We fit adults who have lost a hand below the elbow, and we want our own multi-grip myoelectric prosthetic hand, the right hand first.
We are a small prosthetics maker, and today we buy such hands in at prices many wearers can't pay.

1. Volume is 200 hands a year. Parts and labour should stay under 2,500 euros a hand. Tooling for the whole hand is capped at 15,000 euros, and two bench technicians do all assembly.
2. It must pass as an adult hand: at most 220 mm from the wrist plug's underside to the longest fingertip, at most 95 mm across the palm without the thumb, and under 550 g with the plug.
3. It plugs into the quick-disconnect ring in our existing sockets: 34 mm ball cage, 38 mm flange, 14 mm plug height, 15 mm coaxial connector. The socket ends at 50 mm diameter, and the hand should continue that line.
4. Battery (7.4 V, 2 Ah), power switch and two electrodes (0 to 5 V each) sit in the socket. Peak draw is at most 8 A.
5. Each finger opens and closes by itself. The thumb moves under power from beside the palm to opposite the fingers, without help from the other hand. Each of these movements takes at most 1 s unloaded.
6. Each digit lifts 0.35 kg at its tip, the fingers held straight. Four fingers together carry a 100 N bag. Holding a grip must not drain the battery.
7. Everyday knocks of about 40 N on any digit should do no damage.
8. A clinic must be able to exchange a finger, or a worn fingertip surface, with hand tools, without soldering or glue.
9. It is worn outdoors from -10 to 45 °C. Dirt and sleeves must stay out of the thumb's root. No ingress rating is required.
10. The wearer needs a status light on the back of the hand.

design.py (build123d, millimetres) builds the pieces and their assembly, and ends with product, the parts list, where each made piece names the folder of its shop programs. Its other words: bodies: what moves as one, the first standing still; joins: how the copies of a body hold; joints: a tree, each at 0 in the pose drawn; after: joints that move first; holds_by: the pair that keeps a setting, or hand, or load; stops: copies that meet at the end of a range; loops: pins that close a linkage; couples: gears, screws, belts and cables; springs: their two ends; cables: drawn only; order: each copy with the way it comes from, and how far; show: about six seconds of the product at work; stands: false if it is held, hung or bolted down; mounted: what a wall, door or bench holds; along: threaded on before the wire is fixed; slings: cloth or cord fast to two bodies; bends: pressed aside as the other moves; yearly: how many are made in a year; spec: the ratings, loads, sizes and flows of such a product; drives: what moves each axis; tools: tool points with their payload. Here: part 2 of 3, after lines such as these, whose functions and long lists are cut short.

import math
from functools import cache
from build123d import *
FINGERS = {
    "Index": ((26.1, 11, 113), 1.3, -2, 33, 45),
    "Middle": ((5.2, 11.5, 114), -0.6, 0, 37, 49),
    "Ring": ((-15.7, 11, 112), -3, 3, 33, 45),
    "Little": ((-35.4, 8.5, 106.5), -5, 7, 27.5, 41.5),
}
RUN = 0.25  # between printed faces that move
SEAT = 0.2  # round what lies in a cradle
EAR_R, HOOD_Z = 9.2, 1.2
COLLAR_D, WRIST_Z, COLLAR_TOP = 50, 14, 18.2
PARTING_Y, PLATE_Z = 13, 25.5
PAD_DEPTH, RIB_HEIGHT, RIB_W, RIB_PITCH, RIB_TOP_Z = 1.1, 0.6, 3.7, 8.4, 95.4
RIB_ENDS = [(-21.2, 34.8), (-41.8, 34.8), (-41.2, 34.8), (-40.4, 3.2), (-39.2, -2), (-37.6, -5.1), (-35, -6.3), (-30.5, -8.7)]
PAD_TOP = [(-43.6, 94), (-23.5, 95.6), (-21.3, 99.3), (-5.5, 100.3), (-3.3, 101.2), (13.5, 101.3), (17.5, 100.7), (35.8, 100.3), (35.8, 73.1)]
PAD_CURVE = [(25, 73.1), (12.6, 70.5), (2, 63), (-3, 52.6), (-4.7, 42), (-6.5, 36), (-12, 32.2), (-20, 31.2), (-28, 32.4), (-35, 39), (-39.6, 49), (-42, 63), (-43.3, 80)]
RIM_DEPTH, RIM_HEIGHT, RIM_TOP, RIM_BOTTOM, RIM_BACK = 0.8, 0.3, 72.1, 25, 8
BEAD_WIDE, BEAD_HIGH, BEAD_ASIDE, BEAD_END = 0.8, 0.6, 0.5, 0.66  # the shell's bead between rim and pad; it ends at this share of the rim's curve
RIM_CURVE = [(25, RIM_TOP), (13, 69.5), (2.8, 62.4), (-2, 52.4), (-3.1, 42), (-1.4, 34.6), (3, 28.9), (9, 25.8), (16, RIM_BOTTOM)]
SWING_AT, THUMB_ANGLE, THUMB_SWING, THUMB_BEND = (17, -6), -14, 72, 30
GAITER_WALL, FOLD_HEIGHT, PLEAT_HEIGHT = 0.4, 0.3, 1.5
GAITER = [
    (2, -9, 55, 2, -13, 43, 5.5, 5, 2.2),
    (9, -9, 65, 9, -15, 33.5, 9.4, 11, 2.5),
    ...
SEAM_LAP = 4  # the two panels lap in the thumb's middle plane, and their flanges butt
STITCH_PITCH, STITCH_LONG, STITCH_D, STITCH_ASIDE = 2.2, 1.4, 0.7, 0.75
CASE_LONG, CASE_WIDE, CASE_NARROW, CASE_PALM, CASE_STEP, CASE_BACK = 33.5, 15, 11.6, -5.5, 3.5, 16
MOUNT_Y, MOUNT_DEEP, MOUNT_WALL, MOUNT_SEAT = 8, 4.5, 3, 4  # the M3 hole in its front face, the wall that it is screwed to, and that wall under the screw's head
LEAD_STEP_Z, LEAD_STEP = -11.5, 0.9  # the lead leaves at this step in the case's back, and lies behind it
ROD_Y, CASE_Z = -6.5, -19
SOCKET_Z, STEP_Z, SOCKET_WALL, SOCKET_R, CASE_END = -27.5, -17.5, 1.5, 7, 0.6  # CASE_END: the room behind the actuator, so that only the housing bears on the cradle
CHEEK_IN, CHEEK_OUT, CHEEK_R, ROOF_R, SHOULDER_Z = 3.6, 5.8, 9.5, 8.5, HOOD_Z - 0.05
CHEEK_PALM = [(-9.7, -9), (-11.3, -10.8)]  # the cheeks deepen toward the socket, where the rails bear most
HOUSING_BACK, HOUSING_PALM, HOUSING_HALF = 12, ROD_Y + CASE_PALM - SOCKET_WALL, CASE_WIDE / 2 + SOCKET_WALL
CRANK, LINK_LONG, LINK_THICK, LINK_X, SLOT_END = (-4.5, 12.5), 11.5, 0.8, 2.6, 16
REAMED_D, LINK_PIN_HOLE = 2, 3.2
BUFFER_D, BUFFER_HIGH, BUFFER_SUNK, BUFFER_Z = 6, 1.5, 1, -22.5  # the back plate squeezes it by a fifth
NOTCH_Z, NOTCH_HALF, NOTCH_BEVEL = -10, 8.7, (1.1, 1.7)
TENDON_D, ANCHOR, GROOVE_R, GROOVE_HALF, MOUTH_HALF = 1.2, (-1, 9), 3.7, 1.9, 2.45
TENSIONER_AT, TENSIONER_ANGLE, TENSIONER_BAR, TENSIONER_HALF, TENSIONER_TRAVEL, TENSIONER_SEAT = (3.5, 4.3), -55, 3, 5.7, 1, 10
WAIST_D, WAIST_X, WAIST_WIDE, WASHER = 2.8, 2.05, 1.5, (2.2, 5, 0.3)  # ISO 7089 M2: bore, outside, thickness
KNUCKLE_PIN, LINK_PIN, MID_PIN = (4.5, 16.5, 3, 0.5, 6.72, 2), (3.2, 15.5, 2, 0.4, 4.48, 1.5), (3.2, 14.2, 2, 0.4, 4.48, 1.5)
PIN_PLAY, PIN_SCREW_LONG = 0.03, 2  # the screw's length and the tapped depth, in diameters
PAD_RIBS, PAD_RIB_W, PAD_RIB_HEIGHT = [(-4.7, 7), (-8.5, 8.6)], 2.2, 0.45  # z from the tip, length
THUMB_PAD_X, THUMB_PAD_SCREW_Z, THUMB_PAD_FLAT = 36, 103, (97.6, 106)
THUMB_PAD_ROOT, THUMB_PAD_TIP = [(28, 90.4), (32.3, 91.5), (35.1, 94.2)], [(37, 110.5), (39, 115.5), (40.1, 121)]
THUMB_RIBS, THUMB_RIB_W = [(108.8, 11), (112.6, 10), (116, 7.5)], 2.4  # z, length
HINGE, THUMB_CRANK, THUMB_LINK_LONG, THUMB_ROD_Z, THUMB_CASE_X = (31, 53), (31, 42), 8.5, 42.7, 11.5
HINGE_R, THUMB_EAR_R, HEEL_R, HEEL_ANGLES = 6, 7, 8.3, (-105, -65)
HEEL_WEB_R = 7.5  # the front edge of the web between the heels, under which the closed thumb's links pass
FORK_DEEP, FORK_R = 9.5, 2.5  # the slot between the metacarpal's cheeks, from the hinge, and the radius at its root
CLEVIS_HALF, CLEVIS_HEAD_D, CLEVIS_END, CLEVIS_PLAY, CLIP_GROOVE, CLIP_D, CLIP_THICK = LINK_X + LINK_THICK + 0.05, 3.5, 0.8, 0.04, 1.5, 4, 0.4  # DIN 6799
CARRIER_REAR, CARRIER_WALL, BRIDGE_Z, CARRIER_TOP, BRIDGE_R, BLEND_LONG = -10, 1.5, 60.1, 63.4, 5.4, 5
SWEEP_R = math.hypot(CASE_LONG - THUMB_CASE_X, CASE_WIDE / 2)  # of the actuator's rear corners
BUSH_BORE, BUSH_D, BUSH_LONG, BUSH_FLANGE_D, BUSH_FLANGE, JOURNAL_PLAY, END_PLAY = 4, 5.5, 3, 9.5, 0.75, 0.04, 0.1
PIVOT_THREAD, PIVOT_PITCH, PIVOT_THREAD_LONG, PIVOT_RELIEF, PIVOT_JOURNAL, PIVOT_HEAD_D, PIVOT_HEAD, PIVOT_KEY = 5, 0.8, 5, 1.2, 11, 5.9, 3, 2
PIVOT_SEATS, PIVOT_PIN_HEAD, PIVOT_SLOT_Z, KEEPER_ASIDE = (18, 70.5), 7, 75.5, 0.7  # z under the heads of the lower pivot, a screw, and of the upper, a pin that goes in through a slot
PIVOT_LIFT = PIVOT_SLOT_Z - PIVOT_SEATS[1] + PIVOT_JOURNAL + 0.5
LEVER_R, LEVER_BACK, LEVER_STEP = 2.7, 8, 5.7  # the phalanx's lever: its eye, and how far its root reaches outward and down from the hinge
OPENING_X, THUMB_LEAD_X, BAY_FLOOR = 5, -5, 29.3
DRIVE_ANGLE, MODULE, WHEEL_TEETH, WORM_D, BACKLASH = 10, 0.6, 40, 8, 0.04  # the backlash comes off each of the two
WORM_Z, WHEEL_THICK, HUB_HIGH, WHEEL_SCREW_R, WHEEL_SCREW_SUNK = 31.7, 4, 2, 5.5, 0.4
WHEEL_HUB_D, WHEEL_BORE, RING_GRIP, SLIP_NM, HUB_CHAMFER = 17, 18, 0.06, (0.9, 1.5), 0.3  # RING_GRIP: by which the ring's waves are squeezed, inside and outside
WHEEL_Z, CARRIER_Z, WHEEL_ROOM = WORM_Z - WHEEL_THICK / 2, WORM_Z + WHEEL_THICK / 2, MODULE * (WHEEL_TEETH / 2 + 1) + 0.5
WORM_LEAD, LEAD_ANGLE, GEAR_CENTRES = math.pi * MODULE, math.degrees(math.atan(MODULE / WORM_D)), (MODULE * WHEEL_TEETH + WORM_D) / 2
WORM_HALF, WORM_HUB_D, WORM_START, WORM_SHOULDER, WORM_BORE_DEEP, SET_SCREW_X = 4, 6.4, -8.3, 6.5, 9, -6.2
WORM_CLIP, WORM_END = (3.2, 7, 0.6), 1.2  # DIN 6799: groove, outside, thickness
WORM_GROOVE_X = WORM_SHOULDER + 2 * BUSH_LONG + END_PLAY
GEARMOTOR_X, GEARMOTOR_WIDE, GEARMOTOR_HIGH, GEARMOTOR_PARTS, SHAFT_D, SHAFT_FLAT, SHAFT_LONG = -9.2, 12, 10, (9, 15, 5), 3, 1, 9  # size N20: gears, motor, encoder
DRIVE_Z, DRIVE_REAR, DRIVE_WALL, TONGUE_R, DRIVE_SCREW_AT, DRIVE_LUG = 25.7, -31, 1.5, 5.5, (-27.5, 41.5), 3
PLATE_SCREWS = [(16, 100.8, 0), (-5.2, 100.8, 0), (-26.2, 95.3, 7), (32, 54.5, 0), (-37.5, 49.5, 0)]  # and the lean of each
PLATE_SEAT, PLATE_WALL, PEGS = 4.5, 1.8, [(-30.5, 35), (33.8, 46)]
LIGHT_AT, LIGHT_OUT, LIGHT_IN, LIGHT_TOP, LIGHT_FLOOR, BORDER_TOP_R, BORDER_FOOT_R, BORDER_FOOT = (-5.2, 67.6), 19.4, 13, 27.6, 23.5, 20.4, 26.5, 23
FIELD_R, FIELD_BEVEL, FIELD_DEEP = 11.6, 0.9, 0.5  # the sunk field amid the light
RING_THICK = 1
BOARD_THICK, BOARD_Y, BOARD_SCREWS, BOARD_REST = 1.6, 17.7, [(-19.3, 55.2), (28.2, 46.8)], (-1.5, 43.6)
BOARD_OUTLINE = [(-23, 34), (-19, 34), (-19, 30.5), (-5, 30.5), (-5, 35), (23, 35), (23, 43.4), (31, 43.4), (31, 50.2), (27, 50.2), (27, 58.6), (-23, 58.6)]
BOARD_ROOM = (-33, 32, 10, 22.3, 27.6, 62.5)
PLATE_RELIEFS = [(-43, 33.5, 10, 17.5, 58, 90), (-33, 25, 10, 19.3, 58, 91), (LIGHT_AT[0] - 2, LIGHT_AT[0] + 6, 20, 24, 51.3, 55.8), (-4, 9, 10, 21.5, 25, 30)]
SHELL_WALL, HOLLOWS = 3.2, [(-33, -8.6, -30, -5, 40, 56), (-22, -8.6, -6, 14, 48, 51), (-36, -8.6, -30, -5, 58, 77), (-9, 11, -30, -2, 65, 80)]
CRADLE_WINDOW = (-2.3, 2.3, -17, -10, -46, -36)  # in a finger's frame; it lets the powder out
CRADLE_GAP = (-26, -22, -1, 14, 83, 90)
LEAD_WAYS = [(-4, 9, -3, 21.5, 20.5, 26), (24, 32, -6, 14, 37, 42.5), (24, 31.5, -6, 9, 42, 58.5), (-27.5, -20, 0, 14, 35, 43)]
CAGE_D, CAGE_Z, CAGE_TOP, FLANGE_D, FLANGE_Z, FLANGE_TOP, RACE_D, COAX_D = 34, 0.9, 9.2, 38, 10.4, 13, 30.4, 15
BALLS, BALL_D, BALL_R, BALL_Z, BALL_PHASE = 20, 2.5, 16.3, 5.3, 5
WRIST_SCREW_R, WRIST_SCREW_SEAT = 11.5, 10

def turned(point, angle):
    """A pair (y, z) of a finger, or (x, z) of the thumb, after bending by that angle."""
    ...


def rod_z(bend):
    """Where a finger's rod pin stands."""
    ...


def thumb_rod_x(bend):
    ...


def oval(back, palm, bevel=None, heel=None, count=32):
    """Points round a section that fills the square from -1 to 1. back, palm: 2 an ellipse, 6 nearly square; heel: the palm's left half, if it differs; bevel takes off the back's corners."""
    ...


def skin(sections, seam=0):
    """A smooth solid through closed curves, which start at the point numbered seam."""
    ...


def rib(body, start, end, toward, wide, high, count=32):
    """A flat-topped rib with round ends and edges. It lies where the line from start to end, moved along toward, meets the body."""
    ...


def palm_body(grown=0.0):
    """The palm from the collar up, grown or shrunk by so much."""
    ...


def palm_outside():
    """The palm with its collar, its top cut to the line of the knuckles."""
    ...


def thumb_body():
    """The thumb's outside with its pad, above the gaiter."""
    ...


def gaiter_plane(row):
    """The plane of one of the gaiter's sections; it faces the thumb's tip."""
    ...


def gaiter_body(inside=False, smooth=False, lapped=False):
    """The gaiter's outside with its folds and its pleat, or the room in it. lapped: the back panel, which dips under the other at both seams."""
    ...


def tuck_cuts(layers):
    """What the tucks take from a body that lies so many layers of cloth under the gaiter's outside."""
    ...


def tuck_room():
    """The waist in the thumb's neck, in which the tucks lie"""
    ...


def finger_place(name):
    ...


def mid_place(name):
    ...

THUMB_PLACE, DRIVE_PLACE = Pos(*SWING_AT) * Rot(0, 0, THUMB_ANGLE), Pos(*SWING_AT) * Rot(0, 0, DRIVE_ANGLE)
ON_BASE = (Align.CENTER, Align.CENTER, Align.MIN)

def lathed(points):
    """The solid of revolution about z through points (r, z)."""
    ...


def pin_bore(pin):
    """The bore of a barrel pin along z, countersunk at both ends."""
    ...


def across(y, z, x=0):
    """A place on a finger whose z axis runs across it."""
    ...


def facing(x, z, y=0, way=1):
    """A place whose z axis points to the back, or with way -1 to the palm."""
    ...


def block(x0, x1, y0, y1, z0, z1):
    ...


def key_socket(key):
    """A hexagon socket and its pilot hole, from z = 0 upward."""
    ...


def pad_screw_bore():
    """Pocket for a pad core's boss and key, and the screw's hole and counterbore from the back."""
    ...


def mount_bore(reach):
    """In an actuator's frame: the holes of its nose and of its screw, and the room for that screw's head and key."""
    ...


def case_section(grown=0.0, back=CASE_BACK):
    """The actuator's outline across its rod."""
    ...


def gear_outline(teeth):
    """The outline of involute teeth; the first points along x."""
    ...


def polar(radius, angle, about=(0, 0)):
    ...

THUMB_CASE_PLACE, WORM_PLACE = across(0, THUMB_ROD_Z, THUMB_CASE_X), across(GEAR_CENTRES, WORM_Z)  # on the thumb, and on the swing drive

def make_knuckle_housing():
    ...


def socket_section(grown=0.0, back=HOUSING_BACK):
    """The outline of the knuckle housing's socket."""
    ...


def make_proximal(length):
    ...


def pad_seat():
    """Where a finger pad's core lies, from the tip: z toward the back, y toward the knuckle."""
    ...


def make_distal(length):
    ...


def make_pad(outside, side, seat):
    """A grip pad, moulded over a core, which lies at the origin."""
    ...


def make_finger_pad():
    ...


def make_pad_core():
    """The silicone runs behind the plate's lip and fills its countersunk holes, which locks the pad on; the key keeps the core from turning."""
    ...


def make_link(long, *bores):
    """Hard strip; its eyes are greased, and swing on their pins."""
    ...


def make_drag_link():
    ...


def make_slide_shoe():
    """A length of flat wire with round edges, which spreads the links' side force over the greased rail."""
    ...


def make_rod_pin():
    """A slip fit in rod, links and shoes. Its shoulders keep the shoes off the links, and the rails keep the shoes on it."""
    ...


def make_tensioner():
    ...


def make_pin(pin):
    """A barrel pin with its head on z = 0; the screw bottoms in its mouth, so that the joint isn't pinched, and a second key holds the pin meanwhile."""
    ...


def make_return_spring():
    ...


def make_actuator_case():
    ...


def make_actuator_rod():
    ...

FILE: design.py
# ---------------------------------------------------------------- thumb

def make_metacarpal():
    side, end = CASE_WIDE / 2 + CARRIER_WALL, THUMB_CASE_X + MOUNT_WALL
    roof, stop = THUMB_ROD_Z + CASE_BACK, HEEL_ANGLES[0] - THUMB_BEND
    low = polar(HEEL_R + 1, stop, HINGE)
    with BuildPart() as carrier:
        # closed socket round the actuator, on a foot for the worm wheel
        with BuildSketch(Plane(THUMB_CASE_PLACE * Pos(0, 0, MOUNT_WALL))):
            add(case_section(CARRIER_WALL, BRIDGE_Z - THUMB_ROD_Z - CARRIER_WALL))
            with Locations((0, CARRIER_Z - THUMB_ROD_Z)):
                Rectangle(CASE_NARROW + 2 * CARRIER_WALL, 8, align=(Align.CENTER, Align.MIN))
        extrude(amount=CARRIER_REAR - end)
        with BuildSketch(Plane.XZ):
            Polygon((end - 4, CARRIER_Z), (end, CARRIER_Z), (end, CARRIER_Z + 3), align=None)
        extrude(amount=side, both=True, mode=Mode.SUBTRACT)
        # roof and foot are round at the rear: the one passes under the fingers' actuators, and the other by the worm
        for z, radius, high in ((roof - LEAD_STEP, side + 0.1, 5), (CARRIER_Z, GEAR_CENTRES - WORM_D / 2 - MODULE - 0.3, 3)):
            with BuildSketch(Plane.XY.offset(z)):
                Rectangle(30, 30, align=(Align.MAX, Align.CENTER))
                Circle(radius, mode=Mode.SUBTRACT)
            extrude(amount=high, mode=Mode.SUBTRACT)
        # bridge with the upper bush
        with BuildSketch(Plane.XY.offset(BRIDGE_Z - 1)):
            Circle(BRIDGE_R)
            Polygon((0, 4.5), (0, -4.5), (end, -CHEEK_OUT), (end, CHEEK_OUT), align=None)
        extrude(amount=CARRIER_TOP - BRIDGE_Z + 1)
        # arm with the hinge's cheeks, whose shoulders stop the opened thumb; its root flares into both side walls
        with BuildSketch(Plane.XZ):
            Polygon((end, low[1]), low, HINGE, (HINGE[0], HINGE[1] + HINGE_R), (end + BLEND_LONG, HINGE[1] + HINGE_R), (end, CARRIER_TOP), align=None)
            with Locations(HINGE):
                Circle(HINGE_R)
                Circle(KNUCKLE_PIN[0] / 2, mode=Mode.SUBTRACT)
        extrude(amount=CHEEK_OUT, both=True)
        with BuildSketch(Plane.XY.offset(low[1])):
            Polygon((end, -side), (end + BLEND_LONG, -CHEEK_OUT), (end + BLEND_LONG, CHEEK_OUT), (end, side), align=None)
        extrude(amount=roof - LEAD_STEP - low[1])
        with BuildSketch(Plane.XY.offset(CARRIER_Z)):
            with Locations((HINGE[0], 0)):
                RectangleRounded(2 * FORK_DEEP, 2 * CHEEK_IN, FORK_R)
        extrude(amount=CARRIER_TOP - CARRIER_Z, mode=Mode.SUBTRACT)
        # the actuator goes in from the rear; its lead leaves by a notch in the back wall
        with BuildSketch(Plane(THUMB_CASE_PLACE)):
            add(case_section(0.1))
        extrude(amount=-CASE_LONG, mode=Mode.SUBTRACT)
        add([THUMB_CASE_PLACE * bore for bore in mount_bore(12)], mode=Mode.SUBTRACT)
        add(block(CARRIER_REAR, THUMB_LEAD_X + 2.5, CASE_WIDE / 2 - 2, side, roof - 3, BRIDGE_Z), mode=Mode.SUBTRACT)
        # one bore for the wheel's hub and the upper bush; inserts of the wheel's screws
        Cylinder(BUSH_D / 2, CARRIER_TOP, align=ON_BASE, mode=Mode.SUBTRACT)
        with Locations(*[place * Pos(0, 0, -WHEEL_THICK) for place in wheel_screw_places()]):
            Hole(1.5, 5)
    return carrier.part


def thumb_pad_seat():
    """Where the thumb pad's core lies: z toward the thumb's back."""
    return Location(Plane((THUMB_PAD_X, 0, THUMB_PAD_SCREW_Z), x_dir=(0, 1, 0), z_dir=(1, 0, 0)))


@cache
def thumb_pad_side(reach=12):
    """All that lies on the pad's side of the line that parts it from the thumb."""
    root, tip = ((THUMB_PAD_X, z) for z in THUMB_PAD_FLAT)
    first, last = THUMB_PAD_ROOT[0], THUMB_PAD_TIP[-1]
    with BuildPart() as side:
        with BuildSketch(Plane.XZ):
            with BuildLine():
                Spline(*THUMB_PAD_ROOT, root, tangents=((1, 0.15), (0, 1)))
                Line(root, tip)
                Spline(tip, *THUMB_PAD_TIP, tangents=((0, 1), (0.1, 1)))
                Polyline(last, (last[0], last[1] + reach), (first[0] - reach, last[1] + reach), (first[0] - reach, first[1] - 0.15 * reach), first)
            make_face()
        extrude(amount=reach + 8, both=True)
    return side.part


def make_thumb():
    to_thumb, half = THUMB_PLACE.inverse(), KNUCKLE_PIN[1] / 2
    with BuildPart() as root:
        # neck, which fills the gaiter's cuff, and ears with their heels
        heel = [HINGE, *[polar(HEEL_R, angle, HINGE) for angle in (HEEL_ANGLES[0], sum(HEEL_ANGLES) / 2, HEEL_ANGLES[1])]]
        with BuildSketch(Plane.XZ):
            Polygon((HINGE[0] - 6.5, HINGE[1]), (HINGE[0] + 5, HINGE[1] - 4.5), (42, 61), (52, 68), (52, 92), (20, 92), (20, 76), (25, 68), align=None)
            Polygon(*heel, align=None)
            with Locations(HINGE):
                Circle(THUMB_EAR_R)
        extrude(amount=14, both=True)
        add([block(15, 55, half, 20, 40, 69), block(15, 55, -20, -half, 40, 69)], mode=Mode.SUBTRACT)
        # room for the metacarpal's cheeks through the whole bend; the heels reach under them, and stop the opened thumb; a web ties both to the lever
        top, web = HINGE_R + 0.4, [HINGE, polar(HEEL_WEB_R, HEEL_ANGLES[0], HINGE), *heel[2:]]
        room = [polar(top, 90 - THUMB_BEND, HINGE), polar(20, 180 - THUMB_BEND, polar(top, 90 - THUMB_BEND, HINGE)), (HINGE[0] - 20, HINGE[1] - 10), (HINGE[0] + 8, HINGE[1] - 10), (HINGE[0] + 8, HINGE[1] + 1)]
        with BuildSketch(Plane.XZ):
            Polygon(*room, align=None)
            Polygon(*web, align=None, mode=Mode.SUBTRACT)
        extrude(amount=CHEEK_IN, both=True, mode=Mode.SUBTRACT)
        with BuildSketch(Plane.XZ):
            Polygon(*room, align=None)
            Polygon(*heel, align=None, mode=Mode.SUBTRACT)
            with Locations(HINGE):
                Circle(top)
        extrude(amount=CHEEK_OUT + RUN, both=True, mode=Mode.SUBTRACT)
        # hub and lever between the cheeks
        with BuildSketch(Plane.XZ):
            with Locations(HINGE):
                Circle(HINGE_R - 1)
            Polygon((HINGE[0] - 3.4, HINGE[1] - LEVER_STEP), (HINGE[0] + 5.2, HINGE[1] - LEVER_STEP), (HINGE[0] + LEVER_BACK, HINGE[1]), (HINGE[0] + LEVER_BACK, HINGE[1] + 6),
                    (HINGE[0] - 1, HINGE[1] + 11), (HINGE[0] - 4, HINGE[1] + 2), align=None)
            Polygon(*web, align=None)
        extrude(amount=CHEEK_IN - RUN, both=True)
        with BuildSketch(Plane.XZ):
            Polygon((HINGE[0] - 4, HINGE[1]), polar(LEVER_R, 180, THUMB_CRANK), polar(LEVER_R, -25, THUMB_CRANK), (HINGE[0] + LEVER_BACK, HINGE[1]), align=None)
            with Locations(THUMB_CRANK):
                Circle(LEVER_R)
                Circle(REAMED_D / 2, mode=Mode.SUBTRACT)
        extrude(amount=LINK_X - 0.2, both=True)
        # all of it lies within the gaiter and its tucks
        add(to_thumb * gaiter_body(inside=True, smooth=True, lapped=True), mode=Mode.INTERSECT)
        add(to_thumb * tuck_room(), mode=Mode.SUBTRACT)
        add(facing(*HINGE) * pin_bore(KNUCKLE_PIN), mode=Mode.SUBTRACT)
    with BuildPart() as thumb:
        add(thumb_body())
        split(bisect_by=Plane(to_thumb * gaiter_plane(GAITER[-1]).location))
        add(root.part)
        add(thumb_pad_side(), mode=Mode.SUBTRACT)
        add(thumb_pad_seat() * pad_screw_bore(), mode=Mode.SUBTRACT)
    return thumb.part


@cache
def thumb_pad_outside():
    """The thumb's tip with the pad's ribs."""
    with BuildPart() as tip:
        add(thumb_body())
        for z, long in THUMB_RIBS:
            add(rib(thumb_body(), (20, -long / 2, z), (20, long / 2, z), (1, 0, 0), THUMB_RIB_W, PAD_RIB_HEIGHT, 14))
    return tip.part


def make_thumb_pad():
    return make_pad(thumb_pad_outside(), thumb_pad_side(), thumb_pad_seat())


def make_thumb_link():
    return make_link(THUMB_LINK_LONG, REAMED_D, REAMED_D)


def clevis_profile():
    """The thumb link pin's outline (r, z) from its tip to its head; z = 0 lies amid the links."""
    shank, groove, clip = (REAMED_D - CLEVIS_PLAY) / 2, CLIP_GROOVE / 2, CLEVIS_HALF + CLIP_THICK + 0.05
    return [(shank - 0.2, clip + CLEVIS_END), (shank, clip + CLEVIS_END - 0.3), (shank, clip), (groove, clip), (groove, CLEVIS_HALF), (shank, CLEVIS_HALF),
            (shank, -CLEVIS_HALF), (CLEVIS_HEAD_D / 2, -CLEVIS_HALF), (CLEVIS_HEAD_D / 2, -CLEVIS_HALF - CLEVIS_END)]


def make_thumb_link_pin():
    outline = clevis_profile()
    with BuildPart() as pin:
        with BuildSketch(Plane.XZ):
            Polygon((0, outline[0][1]), *outline, (0, outline[-1][1]), align=None)
        revolve(axis=Axis.Z)
    return pin.part


def pivot_profile():
    """A pivot screw's outline (r, z) from its tip to its head, which bears on z = 0."""
    journal, major, tip = (BUSH_BORE - JOURNAL_PLAY) / 2, PIVOT_THREAD / 2, -PIVOT_THREAD_LONG - PIVOT_JOURNAL
    return [(journal - 0.4, tip), (journal, tip + 0.4), (journal, -PIVOT_THREAD_LONG), (major, major - journal - PIVOT_THREAD_LONG), (major, -PIVOT_RELIEF),
            (journal - 0.1, -PIVOT_RELIEF), (journal - 0.1, 0), (PIVOT_HEAD_D / 2, 0), (PIVOT_HEAD_D / 2, PIVOT_HEAD)]


def make_pivot_screw():
    """The thumb's lower pivot. A reamed bore in the shell locates the journal, and the thread only keeps it there."""
    outline = pivot_profile()
    with BuildPart() as screw:
        with BuildSketch(Plane.XZ):
            Polygon((0, outline[0][1]), *outline, (0, PIVOT_HEAD), align=None)
        revolve(axis=Axis.Z)
        add(Pos(0, 0, PIVOT_HEAD) * Rot(180, 0, 0) * key_socket(PIVOT_KEY), mode=Mode.SUBTRACT)
    return screw.part


def pivot_pin_profile():
    """The pivot pin's outline (r, z) from its tip to its head, which bears on z = 0."""
    tip, journal = pivot_profile()[:2]
    return [(tip[0], -PIVOT_JOURNAL), (journal[0], 0.4 - PIVOT_JOURNAL), (journal[0], 0), (PIVOT_HEAD_D / 2, 0), (PIVOT_HEAD_D / 2, PIVOT_PIN_HEAD)]


def make_pivot_pin():
    """The thumb's upper pivot. It drops into its reamed bore, and the head of a screw that is driven from the palm's side keeps it there."""
    with BuildPart() as pin:
        with BuildSketch(Plane.XZ):
            Polygon((0, -PIVOT_JOURNAL), *pivot_pin_profile(), (0, PIVOT_PIN_HEAD), align=None)
        revolve(axis=Axis.Z)
    return pin.part


# ---------------------------------------------------------------- swing drive

WHEEL_TURN = DRIVE_ANGLE + 90 - THUMB_ANGLE  # on the thumb, so that a tooth faces the worm


def wheel_screw_places():
    """On the thumb, under the wheel; z points to the heads."""
    return [Pos(x, 0, WHEEL_Z) * Rot(180, 0, 0) for x in (WHEEL_SCREW_R, -WHEEL_SCREW_R)]


def wheel_holes():
    """The same places on the wheel's hub."""
    return [Pos(0, 0, -WORM_Z) * place for place in wheel_screw_places()]

def make_worm_wheel():
    """Its teeth lean by the worm's lead angle, and run in lithium grease with molybdenum disulphide."""
    twist = math.degrees(WHEEL_THICK * math.tan(math.radians(LEAD_ANGLE)) / (MODULE * WHEEL_TEETH))
    with BuildPart() as wheel:
        add(Solid.make_loft([Pos(0, 0, side * WHEEL_THICK / 2) * Rot(0, 0, side * twist) * gear_outline(WHEEL_TEETH) for side in (-1, 1)], ruled=True))
        with Locations((0, 0, WHEEL_THICK / 2)):
            CounterSinkHole(WHEEL_BORE / 2, WHEEL_BORE / 2 + HUB_CHAMFER, counter_sink_angle=90)
    return wheel.part


def make_wheel_hub():
    """It is screwed to the metacarpal, and its bore is the thumb's lower bearing."""
    with BuildPart() as hub:
        Cylinder(WHEEL_HUB_D / 2, WHEEL_THICK)
        chamfer(hub.edges().sort_by(Axis.Z)[-1], HUB_CHAMFER)
        with Locations((0, 0, WHEEL_THICK / 2)):
            Cylinder(BUSH_D / 2, HUB_HIGH, align=ON_BASE)
        chamfer(hub.edges().sort_by(Axis.Z)[-1], HUB_CHAMFER)
        Hole(BUSH_BORE / 2)
        with Locations(*wheel_holes()):
            CounterSinkHole(1.1, MID_PIN[4] / 2 + WHEEL_SCREW_SUNK, counter_sink_angle=90)
    return hub.part


def worm_profile():
    """The worm blank's outline (r, z) from its journal's end to its hub; z = 0 lies amid the thread."""
    journal, hub, tip, (groove, _, clip) = (BUSH_BORE - JOURNAL_PLAY) / 2, WORM_HUB_D / 2, WORM_D / 2 + MODULE, WORM_CLIP
    beyond = WORM_GROOVE_X + clip + 0.05
    return [(journal - 0.3, beyond + WORM_END), (journal, beyond + WORM_END - 0.3), (journal, beyond), (groove / 2, beyond), (groove / 2, WORM_GROOVE_X), (journal, WORM_GROOVE_X), (journal, WORM_SHOULDER),
            (hub, WORM_SHOULDER), (hub, WORM_HALF + 1), (tip, WORM_HALF - 0.4), (tip, -WORM_HALF), (hub, -WORM_HALF), (hub, WORM_START)]


def worm_gap(r):
    """The width of the thread's groove at that radius."""
    return WORM_LEAD / 2 + BACKLASH + (2 * r - WORM_D) * math.tan(math.radians(20))


def make_worm():
    """One start, right-handed."""
    outline, root, over = worm_profile(), WORM_D / 2 - 1.25 * MODULE, WORM_D / 2 + MODULE + 0.1
    gap = Face(Wire.make_polygon([(r, 0, side * worm_gap(r) / 2) for r, side in ((root, -1), (over, -1), (over, 1), (root, 1))]))
    turn = Solid.sweep(gap, Wire([Edge.make_helix(WORM_LEAD, WORM_LEAD, WORM_D / 2)]), is_frenet=True)
    with BuildPart() as worm:
        with BuildSketch(Plane.XZ):
            Polygon((0, outline[0][1]), *outline, (0, WORM_START), align=None)
        revolve(axis=Axis.Z)
        for k in range(-3, 4):
            add(Pos(0, 0, (k - 0.5) * WORM_LEAD) * turn, mode=Mode.SUBTRACT)
        add(Pos(0, 0, WORM_START) * lathed([(0, 0), (SHAFT_D / 2 + 0.3, 0), (SHAFT_D / 2, 0.3), (SHAFT_D / 2, WORM_BORE_DEEP), (0, WORM_BORE_DEEP + 0.3 * SHAFT_D)]), mode=Mode.SUBTRACT)
        with Locations(facing(0, SET_SCREW_X, WORM_HUB_D / 2)):
            Hole(1, WORM_HUB_D / 2)  # M2
    return worm.part


DRIVE_FRONT, DRIVE_BACK = (GEAR_CENTRES + side * (GEARMOTOR_WIDE / 2 + DRIVE_WALL) for side in (-1, 1))
DRIVE_R, DRIVE_END = WORM_Z - DRIVE_Z, WORM_SHOULDER + 2 * BUSH_LONG - BUSH_FLANGE
DRIVE_SCREW = facing(*DRIVE_SCREW_AT, DRIVE_BACK - DRIVE_LUG)


def drive_outside(grown=0.0):
    """The worm housing before it is hollowed: a socket, a tube and a tongue."""
    with BuildPart() as body:
        add(block(DRIVE_REAR - grown, GEARMOTOR_X + 2 + grown, DRIVE_FRONT - grown, DRIVE_BACK + grown, DRIVE_Z - grown, WORM_Z + DRIVE_R + grown))
        with BuildSketch(Plane.YZ.offset(GEARMOTOR_X)):
            with Locations((GEAR_CENTRES, WORM_Z)):
                Circle(DRIVE_R + grown)
                Rectangle(GEAR_CENTRES - DRIVE_FRONT + grown, 2 * (DRIVE_R + grown), align=(Align.MAX, Align.CENTER))
        extrude(amount=DRIVE_END - GEARMOTOR_X + grown)
        with BuildSketch(Plane.XY.offset(DRIVE_Z - grown)):
            Circle(TONGUE_R + grown)
            Polygon(polar(TONGUE_R + grown, 220), polar(TONGUE_R + grown, -35), (DRIVE_END + grown, DRIVE_FRONT - grown), (DRIVE_END, DRIVE_FRONT + 1), (-15, DRIVE_FRONT + 1), (-15 - grown, DRIVE_FRONT - grown), align=None)
        extrude(amount=WHEEL_Z - END_PLAY - DRIVE_Z + 2 * grown)
    return body.part


def make_worm_housing():
    """The lower pivot passes through its tongue, so that the centre distance lies within this one piece."""
    top = WORM_Z + GEARMOTOR_HIGH / 2
    with BuildPart() as housing:
        add(drive_outside())
        with BuildSketch(Plane(DRIVE_SCREW)):
            RectangleRounded(2 * (DRIVE_SCREW_AT[0] - DRIVE_REAR), 9, 1)
            Circle(1.6, mode=Mode.SUBTRACT)
        extrude(amount=DRIVE_LUG)
        # rooms of the wheel, and of the thumb's actuator above it
        for radius, z in ((WHEEL_ROOM, WHEEL_Z - END_PLAY), (SWEEP_R + 0.3, top)):
            with Locations((0, 0, z)):
                Cylinder(radius, 12, align=ON_BASE, mode=Mode.SUBTRACT)
        # socket of the gearmotor, which slides in after the worm; the set screw is reached from above
        add(block(DRIVE_REAR, GEARMOTOR_X + 0.5, *(GEAR_CENTRES + side * (GEARMOTOR_WIDE / 2 + 0.1) for side in (-1, 1)), WORM_Z - GEARMOTOR_HIGH / 2 - 0.1, top + 0.1), mode=Mode.SUBTRACT)
        room, cheek = BUSH_FLANGE_D / 2 + 0.15, WORM_SHOULDER + BUSH_FLANGE
        add(WORM_PLACE * lathed([(0, GEARMOTOR_X), (room, GEARMOTOR_X), (room, cheek), (BUSH_D / 2, cheek), (BUSH_D / 2, DRIVE_END), (0, DRIVE_END)]), mode=Mode.SUBTRACT)
        add(block(GEARMOTOR_X, cheek, DRIVE_FRONT, GEAR_CENTRES + 3, WORM_Z, top), mode=Mode.SUBTRACT)
        Hole(BUSH_BORE / 2)
    return housing.part


def make_gearmotor():
    gears, motor, encoder = GEARMOTOR_PARTS
    with BuildPart() as case:
        with BuildSketch():
            RectangleRounded(GEARMOTOR_WIDE, GEARMOTOR_HIGH, 0.5)
        extrude(amount=-gears)
        with BuildSketch(Plane.XY.offset(-gears)):
            Circle(GEARMOTOR_WIDE / 2)
            Rectangle(GEARMOTOR_WIDE, GEARMOTOR_HIGH, mode=Mode.INTERSECT)
        extrude(amount=-motor - encoder)
        Cylinder(2, 0.6, align=ON_BASE)
        with Locations((0, 0, 0.6)):
            Hole(SHAFT_D / 2 + 0.03, 4.8)
    return case.part


def make_gearmotor_shaft():
    with BuildPart() as shaft:
        with Locations((0, 0, -4)):
            Cylinder(SHAFT_D / 2 - 0.005, SHAFT_LONG + 4, align=ON_BASE)
        add(block(-SHAFT_D, SHAFT_D, SHAFT_FLAT, SHAFT_D, 1, SHAFT_LONG), mode=Mode.SUBTRACT)
    return shaft.part


# ---------------------------------------------------------------- gaiter

def rim_outline(*beyond):
    """The rim's edge seen from the palm's side, closed through the points beyond it."""
    with BuildSketch(Plane.XZ) as outline:
        with BuildLine():
            Spline(*RIM_CURVE, tangents=((-1, 0), (1, 0)))
            Polyline(RIM_CURVE[-1], *beyond, RIM_CURVE[0])
        make_face()
    return outline.sketch


@cache
def rim_zone():
    """Where the gaiter's rim lies: round the thumb's root, on the palm and the side."""
    with BuildPart() as zone:
        extrude(rim_outline((45, RIM_BOTTOM), (45, RIM_TOP)), amount=32, both=True)
        split(bisect_by=Plane.XZ.offset(-RIM_BACK))
    return zone.part


def stitches():
    """Beads along the gaiter's foot, as far as the rim has room for them."""
    outside = palm_body(RIM_HEIGHT).faces().sort_by(SortBy.AREA)[-1]
    foot = min((gaiter_body(smooth=True) - palm_body(RIM_HEIGHT)).faces(), key=lambda face: face.center(CenterOf.BOUNDING_BOX).X).outer_wire()
    count, middle, beads = round(foot.length / STITCH_PITCH), foot.center(CenterOf.BOUNDING_BOX), []
    for k in range(count):
        at, along = foot @ (k / count), foot % (k / count)
        aside = outside.normal_at(at).cross(along)
        at += aside * math.copysign(STITCH_ASIDE, aside.dot(at - middle))
        if at.Z < RIM_TOP - 1.5 and at.Y < 0:
            beads.append(Solid.make_cylinder(STITCH_D / 2, STITCH_LONG, Plane(at - along * (STITCH_LONG / 2), x_dir=along.cross(aside), z_dir=along)))
    return beads


@cache
def rim_outside():
    """The palm under the rim's outline, with the stitches."""
    with BuildPart() as outside:
        add(palm_body(RIM_HEIGHT))
        add(rim_zone(), mode=Mode.INTERSECT)
        add(stitches())
    return outside.part


def make_gaiter_rim():
    with BuildPart() as rim:
        add(rim_outside())
        add(palm_body(-RIM_DEPTH), mode=Mode.SUBTRACT)
        add(gaiter_body(), mode=Mode.SUBTRACT)
    return rim.part


def gaiter_panel(back):
    """In the thumb's frame. Coated nylon and elastane knit, set hot on a half last. The two panels are sewn together along the web and the outside, and by their flanges to the rim.
    The tucks and the pleat pay out as the thumb swings and opens; only the cuff, beyond the last tuck, is bonded to the thumb."""
    with BuildPart() as flange:
        add(palm_body(-RIM_DEPTH))
        add(rim_zone(), mode=Mode.INTERSECT)
        if back:
            split(bisect_by=Plane(THUMB_PLACE * facing(0, 0, SEAM_LAP / 2 + 0.1)))
    with BuildPart() as sleeve:
        add(gaiter_body(lapped=back) - tuck_cuts(back))
        add(flange.part)
        add(palm_body(-RIM_DEPTH - GAITER_WALL), mode=Mode.SUBTRACT)
        add(gaiter_room(back), mode=Mode.SUBTRACT)
    with BuildPart() as panel:
        add(THUMB_PLACE.inverse() * sleeve.part)
        split(bisect_by=Plane.XZ.offset(SEAM_LAP / 2 if back else -SEAM_LAP / 2), keep=Keep.BOTTOM if back else Keep.TOP)
    return panel.part


def gaiter_room(back):
    return gaiter_body(inside=True, lapped=back) - tuck_cuts(back + 1)


def make_gaiter():
    return gaiter_panel(back=False)


def make_gaiter_back():
    return gaiter_panel(back=True)


# ---------------------------------------------------------------- palm

@cache
def pad_zone():
    """Where the palm pad lies, seen from the palm's side."""
    with BuildPart() as zone:
        with BuildSketch(Plane.XZ.offset(-7)) as outline:
            with BuildLine():
                Polyline(*PAD_TOP, PAD_CURVE[0])
                Spline(*PAD_CURVE, PAD_TOP[0], tangents=((-1, 0), (0, 1)))
            make_face()
            fillet([v for v in outline.vertices() if v.Y > PAD_TOP[-1][1] + 1 or v.X > PAD_CURVE[0][0] + 1], 2)
        extrude(amount=40)
    return zone.part


@cache
def palm_pad_outside():
    """The palm under the pad's outline, with the ribs."""
    with BuildPart() as outside:
        add(palm_body())
        add(pad_zone(), mode=Mode.INTERSECT)
        add([rib(palm_body(), *((x, -40, RIB_TOP_Z - k * RIB_PITCH) for x in ends), (0, 1, 0), RIB_W, RIB_HEIGHT) for k, ends in enumerate(RIB_ENDS)])
    return outside.part


def make_palm_pad():
    with BuildPart() as pad:
        add(palm_pad_outside())
        add(palm_body(-PAD_DEPTH), mode=Mode.SUBTRACT)
    return pad.part


@cache
def cradle(open_back):
    """The room of a finger module: open to the back in the palm shell, roofed in the back plate."""
    back = 30 if open_back else HOUSING_BACK
    with BuildPart() as room:
        with BuildSketch(Plane((0, ROD_Y, CASE_Z - CASE_LONG - CASE_END))):
            add(case_section(SEAT, back - ROD_Y if open_back else CASE_BACK))
        extrude(amount=CASE_LONG)
        with BuildSketch(Plane.XY.offset(SOCKET_Z - SEAT)):
            add(socket_section(SEAT, back))
        socket = extrude(amount=STEP_Z - SOCKET_Z + 2 * SEAT, mode=Mode.PRIVATE)
        add(socket.chamfer(0.9, None, socket.faces().sort_by(Axis.Z)[-1].edges()))
        add(block(-CHEEK_OUT - SEAT, CHEEK_OUT + SEAT, CHEEK_PALM[-1][0] - SEAT, back + SEAT, STEP_Z - 1, 8))
        # V seat, into which the back plate presses the housing's round corners
        for side in (1, -1):
            with BuildSketch(Plane.XY.offset(SOCKET_Z - SEAT)):
                with Locations(Pos(side * (HOUSING_HALF - SOCKET_R), HOUSING_PALM + SOCKET_R) * Rot(0, 0, side * 45) * Pos(0, -SOCKET_R)):
                    Rectangle(5, 1, align=(Align.CENTER, Align.MAX))
            extrude(amount=STEP_Z - SOCKET_Z - 1.2, mode=Mode.SUBTRACT)
        # notch in which the proximal link swings
        with BuildSketch(Plane.XZ.offset(30)):
            with Locations((0, NOTCH_Z)):
                RectangleRounded(2 * NOTCH_HALF, 30, 2.5, align=(Align.CENTER, Align.MIN))
        extrude(amount=-30 - (back if open_back else EAR_R + 0.8))
        add(block(-NOTCH_HALF, NOTCH_HALF, 0, 30, HOOD_Z - 0.4, 12))
        # bevel under the bent finger's drag links
        with BuildSketch(Plane.YZ):
            floor = CHEEK_PALM[-1][0] - SEAT
            Polygon((floor - NOTCH_BEVEL[0], NOTCH_Z), (floor, NOTCH_Z - NOTCH_BEVEL[1]), (floor, NOTCH_Z), align=None)
        extrude(amount=CHEEK_IN, both=True)
    return room.part


def plate_pocket(roll):
    """A module's pocket in the back plate. Where the module leans, the wall drops straight toward the palm."""
    with BuildPart() as pocket:
        add(cradle(False))
        walls = [(CASE_WIDE / 2, ROD_Y + CASE_BACK - 1, CASE_Z - CASE_LONG - CASE_END, CASE_Z), (HOUSING_HALF, HOUSING_BACK - 2.6, SOCKET_Z - SEAT, STEP_Z + SEAT), (CHEEK_OUT, HOUSING_BACK, STEP_Z, 8)]
        for half, top, z0, z1 in walls if roll else []:
            side, (dx, dy) = -math.copysign(half + SEAT, roll), turned((0, -14), -roll)
            with BuildSketch(Plane.XY.offset(z0)):
                Polygon((0, top), (side, top), (side + dx, top + dy), (0, top + dy), align=None)
            extrude(amount=z1 - z0)
    return pocket.part


def plate_screw_places():
    return [Pos(x, PARTING_Y, z) * Rot(0, 0, lean) * facing(0, 0) for x, z, lean in PLATE_SCREWS]


def pivot_places():
    """Under the heads of the two pivots; z points to the head."""
    return [Pos(*SWING_AT, z) * Rot(turn, 0, 0) for z, turn in zip(PIVOT_SEATS, (180, 0))]


KEEPER = pivot_places()[1] * facing(-KEEPER_ASIDE, PIVOT_PIN_HEAD + END_PLAY + 2, PIVOT_HEAD_D / 2 + 0.25, -1)  # the screw over the pivot pin


def wrist_screw_places():
    return [Rot(0, 0, 45 + 90 * k) * Pos(WRIST_SCREW_R, 0, WRIST_Z) * Rot(180, 0, 0) for k in range(4)]


@cache
def back_zone():
    return block(-60, 60, PARTING_Y, 40, PLATE_Z, 130)


@cache
def thumb_bay():
    """The room in which the metacarpal swings, and its opening"""
    x, y = SWING_AT
    beside = lambda along, aside: tuple((THUMB_PLACE * Pos(along, aside)).position)[:2]
    side, reach = CASE_WIDE / 2 + CARRIER_WALL, SWEEP_R + 0.4
    wide = side + 0.7
    with BuildPart() as bay:
        with BuildSketch(Plane.XY.offset(BAY_FLOOR)):
            with BuildLine():
                Polyline(polar(reach, 69.5, SWING_AT), (x + wide + 0.2, beside(8, wide)[1]), beside(32, wide), (50, -35), (OPENING_X, -35), (OPENING_X, beside(-10, -wide)[1]), polar(reach, 190, SWING_AT))
                ThreePointArc(*[polar(reach, angle, SWING_AT) for angle in (190, 130, 69.5)])
            make_face()
            with Locations(SWING_AT):
                Circle(math.hypot(CARRIER_REAR, side) + 0.4)
        extrude(amount=THUMB_ROD_Z + CASE_BACK - LEAD_STEP + 0.6 - BAY_FLOOR)
        for top, radius, aside in ((BRIDGE_Z + 0.3, side + 0.5, wide), (CARRIER_TOP + BUSH_FLANGE + END_PLAY, BRIDGE_R + 0.4, CHEEK_OUT + 0.4)):
            with BuildSketch(Plane.XY.offset(top)):
                with Locations(SWING_AT):
                    Circle(radius)
                Polygon((OPENING_X, -35), (50, -35), beside(32, aside), beside(0, aside), SWING_AT, (OPENING_X, y - 2), align=None)
            extrude(amount=-8)
        # the worm wheel's way in
        add(THUMB_PLACE * block(0, 30, -WHEEL_ROOM, WHEEL_ROOM, BAY_FLOOR, CARRIER_Z + 0.4))
        # pad on which the unswung thumb stops; the controller finds its zero there
        add(THUMB_PLACE * block(THUMB_CASE_X + 1, THUMB_CASE_X + 5, side, wide + 1, THUMB_ROD_Z + 6, THUMB_ROD_Z + 14), mode=Mode.SUBTRACT)
    return bay.part


@cache
def drive_pocket():
    """The room of the swing drive, open to the back"""
    with BuildPart() as pocket:
        add(drive_outside(SEAT))
        add(block(GEARMOTOR_X - sum(GEARMOTOR_PARTS) - 1, DRIVE_END + SEAT, DRIVE_FRONT - SEAT, 40, DRIVE_Z - SEAT, WORM_Z + DRIVE_R + SEAT))
        add(block(DRIVE_REAR - SEAT, 2 * DRIVE_SCREW_AT[0] - DRIVE_REAR + SEAT, DRIVE_BACK - DRIVE_LUG, 40, WORM_Z, DRIVE_SCREW_AT[1] + 5))
        for radius, end in worm_end_rooms():
            with BuildSketch(Plane.YZ):
                with Locations((GEAR_CENTRES + 10, WORM_Z)):
                    SlotCenterToCenter(20, 2 * radius)
            extrude(amount=end)
    return DRIVE_PLACE * pocket.part


def worm_end_rooms():
    """Radius and reach of the rooms for the worm's outer bush and for its clip."""
    return [(BUSH_FLANGE_D / 2 + 0.4, WORM_GROOVE_X + 0.3), (WORM_CLIP[1] / 2 + 0.4, worm_profile()[0][1] + 0.6)]


def rim_bead(count=40):
    """The bead that runs round the gaiter's rim, between it and the palm pad."""
    curve, sections = Edge.make_spline([Vector(x, -40, z) for x, z in RIM_CURVE], tangents=[Vector(-1, 0, 0), Vector(1, 0, 0)]), []
    for k in range(count):
        share, full = BEAD_END * k / (count - 1), min(1, 0.6 + 0.2 * min(k, count - 1 - k))
        aside = (curve % share).cross(Vector(0, -1, 0))
        at = palm_body().find_intersection_points(Axis(curve @ share + aside * BEAD_ASIDE, (0, 1, 0)))[0][0]
        sections.append([at + aside * (u * full * BEAD_WIDE / 2) - Vector(0, v * (BEAD_HIGH + 0.3) * full - 0.3, 0) for u, v in oval(3, 3, count=12)])
    return skin(sections, seam=6)


def make_palm_shell():
    with BuildPart() as recesses:
        add(pad_zone())
        add(palm_body(-PAD_DEPTH), mode=Mode.SUBTRACT)
    with BuildPart() as rim_recess:
        add(rim_zone())
        add(palm_body(-RIM_DEPTH - GAITER_WALL), mode=Mode.SUBTRACT)
    with BuildPart() as hollows:
        add([block(*hollow) for hollow in HOLLOWS])
        add([finger_place(name) * block(*CRADLE_WINDOW) for name in ("Middle", "Ring", "Little")])
        add(palm_body(-SHELL_WALL), mode=Mode.INTERSECT)
    with BuildPart() as shell:
        add(palm_outside())
        add(recesses.part, mode=Mode.SUBTRACT)
        add(rim_recess.part, mode=Mode.SUBTRACT)
        add(back_zone(), mode=Mode.SUBTRACT)
        add(rim_bead())
        # posts and rib under the control board
        with Locations(*[facing(x, z, PARTING_Y) for x, z in BOARD_SCREWS]):
            Cylinder(2.8, BOARD_Y - PARTING_Y, align=ON_BASE)
        with BuildSketch(Plane(facing(*BOARD_REST, PARTING_Y))):
            SlotOverall(16, 2.6, rotation=90)
        extrude(amount=BOARD_Y - PARTING_Y)
        for name in FINGERS:
            add(finger_place(name) * cradle(True), mode=Mode.SUBTRACT)
        add([block(*CRADLE_GAP), hollows.part], mode=Mode.SUBTRACT)
        add(thumb_bay(), mode=Mode.SUBTRACT)
        add(drive_pocket(), mode=Mode.SUBTRACT)
        # the index finger's cradle is open to the bay
        with BuildSketch(Plane(finger_place("Index") * Pos(0, ROD_Y, CASE_Z - CASE_LONG))):
            add(case_section(SEAT))
        extrude(amount=-3, mode=Mode.SUBTRACT)
        # ways of the leads
        add([block(*way) for way in LEAD_WAYS], mode=Mode.SUBTRACT)
        with Locations((0, 0, WRIST_Z)):
            Cylinder(COAX_D / 2 - 2, 10, align=ON_BASE, mode=Mode.SUBTRACT)
        # the pivot screw and its insert go in from the wrist, and the pivot pin and its keeper through a slot under the palm pad
        lower, upper = pivot_places()
        insert, bore, reach = PIVOT_THREAD / 2 + 0.5, BUSH_BORE / 2, PIVOT_LIFT + PIVOT_PIN_HEAD + 0.5
        add(lower * lathed([(0, reach), (insert + 0.15, reach), (insert + 0.15, 0.15), (insert, 0), (insert, -PIVOT_THREAD_LONG), (bore, -PIVOT_THREAD_LONG), (bore, -20), (0, -20)]), mode=Mode.SUBTRACT)
        add(upper * lathed([(0, reach), (insert + 0.15, reach), (insert + 0.15, 0), (bore + 0.3, 0), (bore, -0.3), (bore, -15), (0, -15)]), mode=Mode.SUBTRACT)
        add(upper * block(-insert - 0.05, insert + 0.05, -10, 0, PIVOT_SLOT_Z - PIVOT_SEATS[1], reach), mode=Mode.SUBTRACT)
        add(KEEPER * lathed([(0, -6), (1.1, -6), (1.1, -3.5), (1.5, -3.5), (1.5, 0), (2.2, 0), (2.2, 5), (0, 5)]), mode=Mode.SUBTRACT)
        # heat-set inserts, and the holes of the back plate's pegs
        with Locations(*plate_screw_places(), DRIVE_PLACE * DRIVE_SCREW):
            Hole(1.75, 6)
        with Locations(*[facing(x, z, BOARD_Y) for x, z in BOARD_SCREWS]):
            Hole(1.5, 4.5)
        with Locations(*wrist_screw_places()):
            Hole(2, 5.5)
        with Locations(*[facing(x, z, PARTING_Y) for x, z in PEGS]):
            Hole(1.8, 3)
    return shell.part


def light_plane(y):
    return Plane(facing(*LIGHT_AT, y))


def make_back_plate():
    with BuildPart() as room:
        add(palm_body(-PLATE_WALL))
        add(block(*BOARD_ROOM), mode=Mode.INTERSECT)
        with Locations(*plate_screw_places()):
            Cylinder(3.6, 30, mode=Mode.SUBTRACT)
        with Locations(*[facing(x, z, PARTING_Y) for x, z in PEGS]):
            Cylinder(2.6, 30, mode=Mode.SUBTRACT)
    with BuildPart() as plate:
        add(palm_outside())
        add(back_zone(), mode=Mode.INTERSECT)
        # bevelled border of the light, and the recess of its ring board
        for y, radius in ((BORDER_FOOT, BORDER_FOOT_R), (LIGHT_TOP, BORDER_TOP_R)):
            with BuildSketch(light_plane(y)) as border:
                RegularPolygon(radius, 6)
                fillet(border.vertices(), 1.5)
        loft()
        with BuildSketch(light_plane(LIGHT_FLOOR)):
            RegularPolygon(LIGHT_OUT, 6)
            RegularPolygon(LIGHT_IN, 6, mode=Mode.SUBTRACT)
        extrude(amount=6, mode=Mode.SUBTRACT)
        for y, radius in ((LIGHT_TOP, FIELD_R), (LIGHT_TOP - FIELD_DEEP, FIELD_R - FIELD_BEVEL)):
            with BuildSketch(light_plane(y)):
                RegularPolygon(radius, 6)
        loft(mode=Mode.SUBTRACT)
        # pockets that hold the modules down
        for name, (_, _, roll, _, _) in FINGERS.items():
            add(finger_place(name) * plate_pocket(roll), mode=Mode.SUBTRACT)
        add([block(*relief) for relief in PLATE_RELIEFS], mode=Mode.SUBTRACT)
        add(room.part, mode=Mode.SUBTRACT)
        add(DRIVE_PLACE * drive_outside(2 * SEAT), mode=Mode.SUBTRACT)
        add([DRIVE_PLACE * WORM_PLACE * Solid.make_cylinder(*size) for size in worm_end_rooms()], mode=Mode.SUBTRACT)
        add(facing(*BOARD_SCREWS[1], BOARD_Y + BOARD_THICK) * lathed([(0, -1), (2.4, -1), (2.4, 0.9), (1.4, 1.9), (0, 1.9)]), mode=Mode.SUBTRACT)  # over a board screw's head
        with Locations(*plate_screw_places()):
            Hole(1.55, 20)
        with Locations(*[place * Pos(0, 0, PLATE_SEAT) for place in plate_screw_places()]):
            Cylinder(2.55, 15, align=ON_BASE, mode=Mode.SUBTRACT)
        for x, z in PEGS:
            add(facing(x, z, PARTING_Y, -1) * lathed([(0, 0), (1.5, 0), (1.5, 2), (1, 2.5), (0, 2.5)]))
    return plate.part


def make_light_cover():
    high = LIGHT_TOP - LIGHT_FLOOR - RING_THICK
    with BuildPart() as cover:
        with BuildSketch():
            RegularPolygon(LIGHT_OUT - 0.15, 6)
            RegularPolygon(LIGHT_IN + 0.15, 6, mode=Mode.SUBTRACT)
        extrude(amount=high)
        with BuildSketch():
            RegularPolygon(LIGHT_OUT - 1, 6)
            RegularPolygon(LIGHT_IN + 1, 6, mode=Mode.SUBTRACT)
        extrude(amount=high - 1.4, mode=Mode.SUBTRACT)
    return cover.part


def ring_board_outline():
    with BuildSketch() as outline:
        RegularPolygon(LIGHT_OUT - 0.25, 6)
        RegularPolygon(LIGHT_IN + 0.25, 6, mode=Mode.SUBTRACT)
        fillet(outline.vertices(), 1)
    return outline.sketch


def make_ring_board():
    with BuildPart() as board:
        extrude(ring_board_outline(), amount=RING_THICK)
    return board.part


def control_board_outline():
    """Seen from the back: the board's y runs toward the wrist."""
    with BuildSketch() as outline:
        Polygon(*[(x, -z) for x, z in BOARD_OUTLINE[::-1]], align=None)
        fillet(outline.vertices(), 1)
    return outline.sketch


def make_control_board():
    with BuildPart() as board:
        extrude(control_board_outline(), amount=BOARD_THICK)
        with Locations(*[(x, -z) for x, z in BOARD_SCREWS]):
            Hole(1.1)
    return board.part


# ---------------------------------------------------------------- wrist and standard parts

def make_wrist_plug():
    with BuildPart() as plug:
        with BuildSketch(Plane.XZ):
            Polygon((COAX_D / 2, 0), (9.5, 0), (9.5, CAGE_Z - 0.1), (RACE_D / 2, CAGE_Z - 0.1), (RACE_D / 2, CAGE_TOP + 0.2), (CAGE_D / 2, CAGE_TOP + 0.2), (CAGE_D / 2, FLANGE_Z), (FLANGE_D / 2, FLANGE_Z),
                    (FLANGE_D / 2, FLANGE_TOP), (CAGE_D / 2, FLANGE_TOP), (CAGE_D / 2, WRIST_Z), (COAX_D / 2, WRIST_Z), align=None)
            with Locations((BALL_R, BALL_Z)):
                Circle(BALL_D / 2 + 0.02, mode=Mode.SUBTRACT)
        revolve(axis=Axis.Z)
        # lugs under the cage, notches in the flange
        with BuildSketch():
            Circle(CAGE_D / 2 - 0.6)
            Circle(RACE_D / 2 - 0.7, mode=Mode.SUBTRACT)
            with PolarLocations(CAGE_D / 2, 8, start_angle=22.5):
                Rectangle(8, 4, mode=Mode.SUBTRACT)
        extrude(amount=CAGE_Z - 0.1)
        with BuildSketch(Plane.XY.offset(FLANGE_Z)):
            with PolarLocations(FLANGE_D / 2, 4, start_angle=53):
                Rectangle(3.6, 2.4)
        extrude(amount=FLANGE_TOP - FLANGE_Z, mode=Mode.SUBTRACT)
        with Locations(*[place * Pos(0, 0, WRIST_Z) for place in wrist_screw_places()]):
            CounterBoreHole(1.7, 2.9, WRIST_SCREW_SEAT, WRIST_Z)
    return plug.part


def ball_places():
    return [Rot(0, 0, BALL_PHASE + 360 * k / BALLS) * Pos(BALL_R, 0, BALL_Z) for k in range(BALLS)]


def make_wrist_cage():
    with BuildPart() as cage:
        with Locations((0, 0, CAGE_Z)):
            Cylinder(CAGE_D / 2, CAGE_TOP - CAGE_Z, align=ON_BASE)
        chamfer(cage.edges().filter_by(GeomType.CIRCLE), 0.3)
        Hole(RACE_D / 2 + 0.1)
        with Locations(*ball_places()):
            Sphere(BALL_D / 2 + 0.02, rotation=(0, 90, 0), mode=Mode.SUBTRACT)
            Box(3, 1.9, 1.8, align=ON_BASE, mode=Mode.SUBTRACT)
    return cage.part


def make_coax_socket():
    with BuildPart() as socket:
        add(lathed([(3.3, 0.4), (COAX_D / 2, 0.4), (COAX_D / 2, WRIST_Z), (COAX_D / 2 - 2.2, WRIST_Z), (COAX_D / 2 - 2.2, WRIST_Z + 2), (0, WRIST_Z + 2), (0, WRIST_Z - 1), (3.3, WRIST_Z - 1)]))
    return socket.part


def make_ball():
    with BuildPart() as ball:
        Sphere(BALL_D / 2)
    return ball.part

def make_screw(thread, long, head, high, key, kind="cap"):
    """A socket screw: cap, pan, countersunk or set."""
    tip = [(0, -long), (0.38 * thread, -long), (thread / 2, 0.12 * thread - long)]
    top = {"cap": [(thread / 2, 0), (head / 2, 0), (head / 2, 0.9 * high), (head / 2 - 0.1 * high, high), (0, high)],
           "pan": [(thread / 2, 0), (head / 2, 0), (head / 2, 0.45 * high), (0.3 * head, high), (0, high)],
           "countersunk": [(thread / 2, (thread - head) / 2), (head / 2, 0), (0, 0)],
           "set": [(thread / 2, 0), (0, 0)]}[kind]
    with BuildPart() as screw:
        add(lathed(tip + top))
        with BuildSketch(Plane.XY.offset(top[-1][1])):
            RegularPolygon(key / 2, 6, major_radius=False)
        extrude(amount=-0.4 * thread, mode=Mode.SUBTRACT)
    return screw.part


def make_clip(groove, outside, thick):
    with BuildPart() as clip:
        with BuildSketch():
            Circle(outside / 2)
            Circle(groove / 2, mode=Mode.SUBTRACT)
            Rectangle(outside, 0.85 * groove, align=(Align.MIN, Align.CENTER), mode=Mode.SUBTRACT)
        extrude(amount=thick)
    return clip.part


def make_bush():
    with BuildPart() as bush:
        Cylinder(BUSH_D / 2, BUSH_LONG, align=ON_BASE)
        Cylinder(BUSH_FLANGE_D / 2, BUSH_FLANGE, align=ON_BASE)
        Hole(BUSH_BORE / 2)
    return bush.part


def make_buffer():
    with BuildPart() as buffer:
        Cone(BUFFER_D / 2 - 0.5, BUFFER_D / 2, BUFFER_HIGH, align=(Align.CENTER, Align.CENTER, Align.MAX))
    return buffer.part


def make_ring(bore, outside, z0, z1):
    """A heat-set insert, a washer, or the tolerance ring without its waves."""
    with BuildPart() as ring:
        with BuildSketch(Plane.XY.offset(z0)):
            Circle(outside / 2)
            Circle(bore / 2, mode=Mode.SUBTRACT)
        extrude(amount=z1 - z0)
    return ring.part


# ---------------------------------------------------------------- places

def on(place, x=0, y=0, z=0):
    return list((place * Pos(x, y, z)).position)


def way(place, x=0, y=0, z=0):
    return list((place * Pos(x, y, z)).position - place.position)


KNUCKLES, MIDS = [finger_place(name) for name in FINGERS], [mid_place(name) for name in FINGERS]
TIPS = [mid * Pos(0, 0, sizes[4]) for mid, sizes in zip(MIDS, FINGERS.values())]
CORES = [tip * pad_seat() for tip in TIPS] + [THUMB_PLACE * thumb_pad_seat()]
THUMB_CASE, WORM = THUMB_PLACE * THUMB_CASE_PLACE, DRIVE_PLACE * WORM_PLACE
CASES = [knuckle * Pos(0, ROD_Y, CASE_Z) for knuckle in KNUCKLES] + [THUMB_CASE]
RODS = [knuckle * Pos(0, ROD_Y, rod_z(0)) for knuckle in KNUCKLES] + [THUMB_CASE * Pos(0, 0, thumb_rod_x(0) - THUMB_CASE_X)]
LINK_SIDES = (-LINK_X - LINK_THICK, LINK_X)
DRAG_LINKS = [knuckle * across(ROD_Y, rod_z(0), x) * Rot(0, 0, math.degrees(math.atan2(CRANK[1] - rod_z(0), CRANK[0] - ROD_Y))) for knuckle in KNUCKLES for x in LINK_SIDES]
THUMB_LINKS = [THUMB_PLACE * facing(thumb_rod_x(0), THUMB_ROD_Z, -y, -1) * Rot(0, 0, math.degrees(math.asin((THUMB_CRANK[1] - THUMB_ROD_Z) / THUMB_LINK_LONG))) for y in LINK_SIDES]
# Barrel pins: a place amid the pin whose z points to its head
KNUCKLE_PINS = [knuckle * across(0, 0) for knuckle in KNUCKLES] + [THUMB_PLACE * facing(*HINGE)]
LINK_PINS = [knuckle * across(*CRANK) for knuckle in KNUCKLES]
MID_PINS = [mid * across(0, 0) for mid in MIDS] + [mid * across(*ANCHOR) for mid in MIDS]
head_of = lambda place, pin: place * Pos(0, 0, pin[1] / 2) * Rot(180, 0, 0)
screw_of = lambda place, pin: place * Pos(0, 0, -pin[1] / 2) * Rot(180, 0, 0)
BUSHES = [Pos(*SWING_AT, CARRIER_TOP + BUSH_FLANGE) * Rot(180, 0, 0), WORM * Pos(0, 0, WORM_SHOULDER), WORM * Pos(0, 0, WORM_SHOULDER + 2 * BUSH_LONG) * Rot(180, 0, 0)]
BOARD_PLACES = [facing(x, z, BOARD_Y) for x, z in BOARD_SCREWS]
CLEVIS_PINS = [THUMB_PLACE * facing(*at) for at in ((thumb_rod_x(0), THUMB_ROD_Z), THUMB_CRANK)]

if __name__ == "__main__":
    housing, finger_pad, pad_core, drag_link, thumb_link, spring = make_knuckle_housing(), make_finger_pad(), make_pad_core(), make_drag_link(), make_thumb_link(), make_return_spring()
    proximal, distal = make_proximal(FINGERS["Index"][3]), make_distal(FINGERS["Index"][4])
    case, rod, ball = make_actuator_case(), make_actuator_rod(), make_ball()
    knuckle_pin, link_pin, mid_pin = make_pin(KNUCKLE_PIN), make_pin(LINK_PIN), make_pin(MID_PIN)
    knuckle_screw, pin_screw = make_screw(3, 3 * PIN_SCREW_LONG, KNUCKLE_PIN[4], 0, 2, "countersunk"), make_screw(2, 2 * PIN_SCREW_LONG, MID_PIN[4], 0, 1.3, "countersunk")
    pad_screw, plate_screw, wrist_screw, small_screw = make_screw(1.6, 5, 3, 1.6, 1.5), make_screw(2.5, 8, 4.5, 2.5, 2), make_screw(3, 8, 5.5, 3, 2.5), make_screw(2, 5, 4, 1.6, 1.3, "pan")
    pad_insert, small_insert, plate_insert, wrist_insert = make_ring(1.6, 2.6, -3, 0), make_ring(2, 3, -3, 0), make_ring(2.5, 3.5, -4, 0), make_ring(3, 4, -4, 0)
    rod_pin, clevis_pin, clip = make_rod_pin(), make_thumb_link_pin(), make_clip(CLIP_GROOVE, CLIP_D, CLIP_THICK)
    shoe, tensioner, buffer, bush = make_slide_shoe(), make_tensioner(), make_buffer(), make_bush()
    washer = make_ring(*WASHER[:2], 0, WASHER[2])
    actuator_screw, tension_screw, wheel_screw = make_screw(3, 8, 5.5, 3, 2.5), make_screw(2, TENSIONER_SEAT + 2, 3.8, 2, 1.5), make_screw(2, 6, MID_PIN[4], 0, 1.3, "countersunk")
    assembly = Compound(children=[
        Pos() * make_palm_shell(),  # Palm shell-1
        Pos() * make_back_plate(),  # Back plate-1
        Pos() * make_palm_pad(),  # Palm pad-1
        THUMB_PLACE * make_gaiter(),  # Gaiter-1
        THUMB_PLACE * make_gaiter_back(),  # Gaiter back-1
        Pos() * make_gaiter_rim(),  # Gaiter rim-1
        *[place * Pos(0, 0, -0.3 if lean else 0) * plate_insert for place, (_, _, lean) in zip(plate_screw_places(), PLATE_SCREWS)],  # Plate insert
        *[place * Pos(0, 0, PLATE_SEAT) * plate_screw for place in plate_screw_places()],  # Plate screw
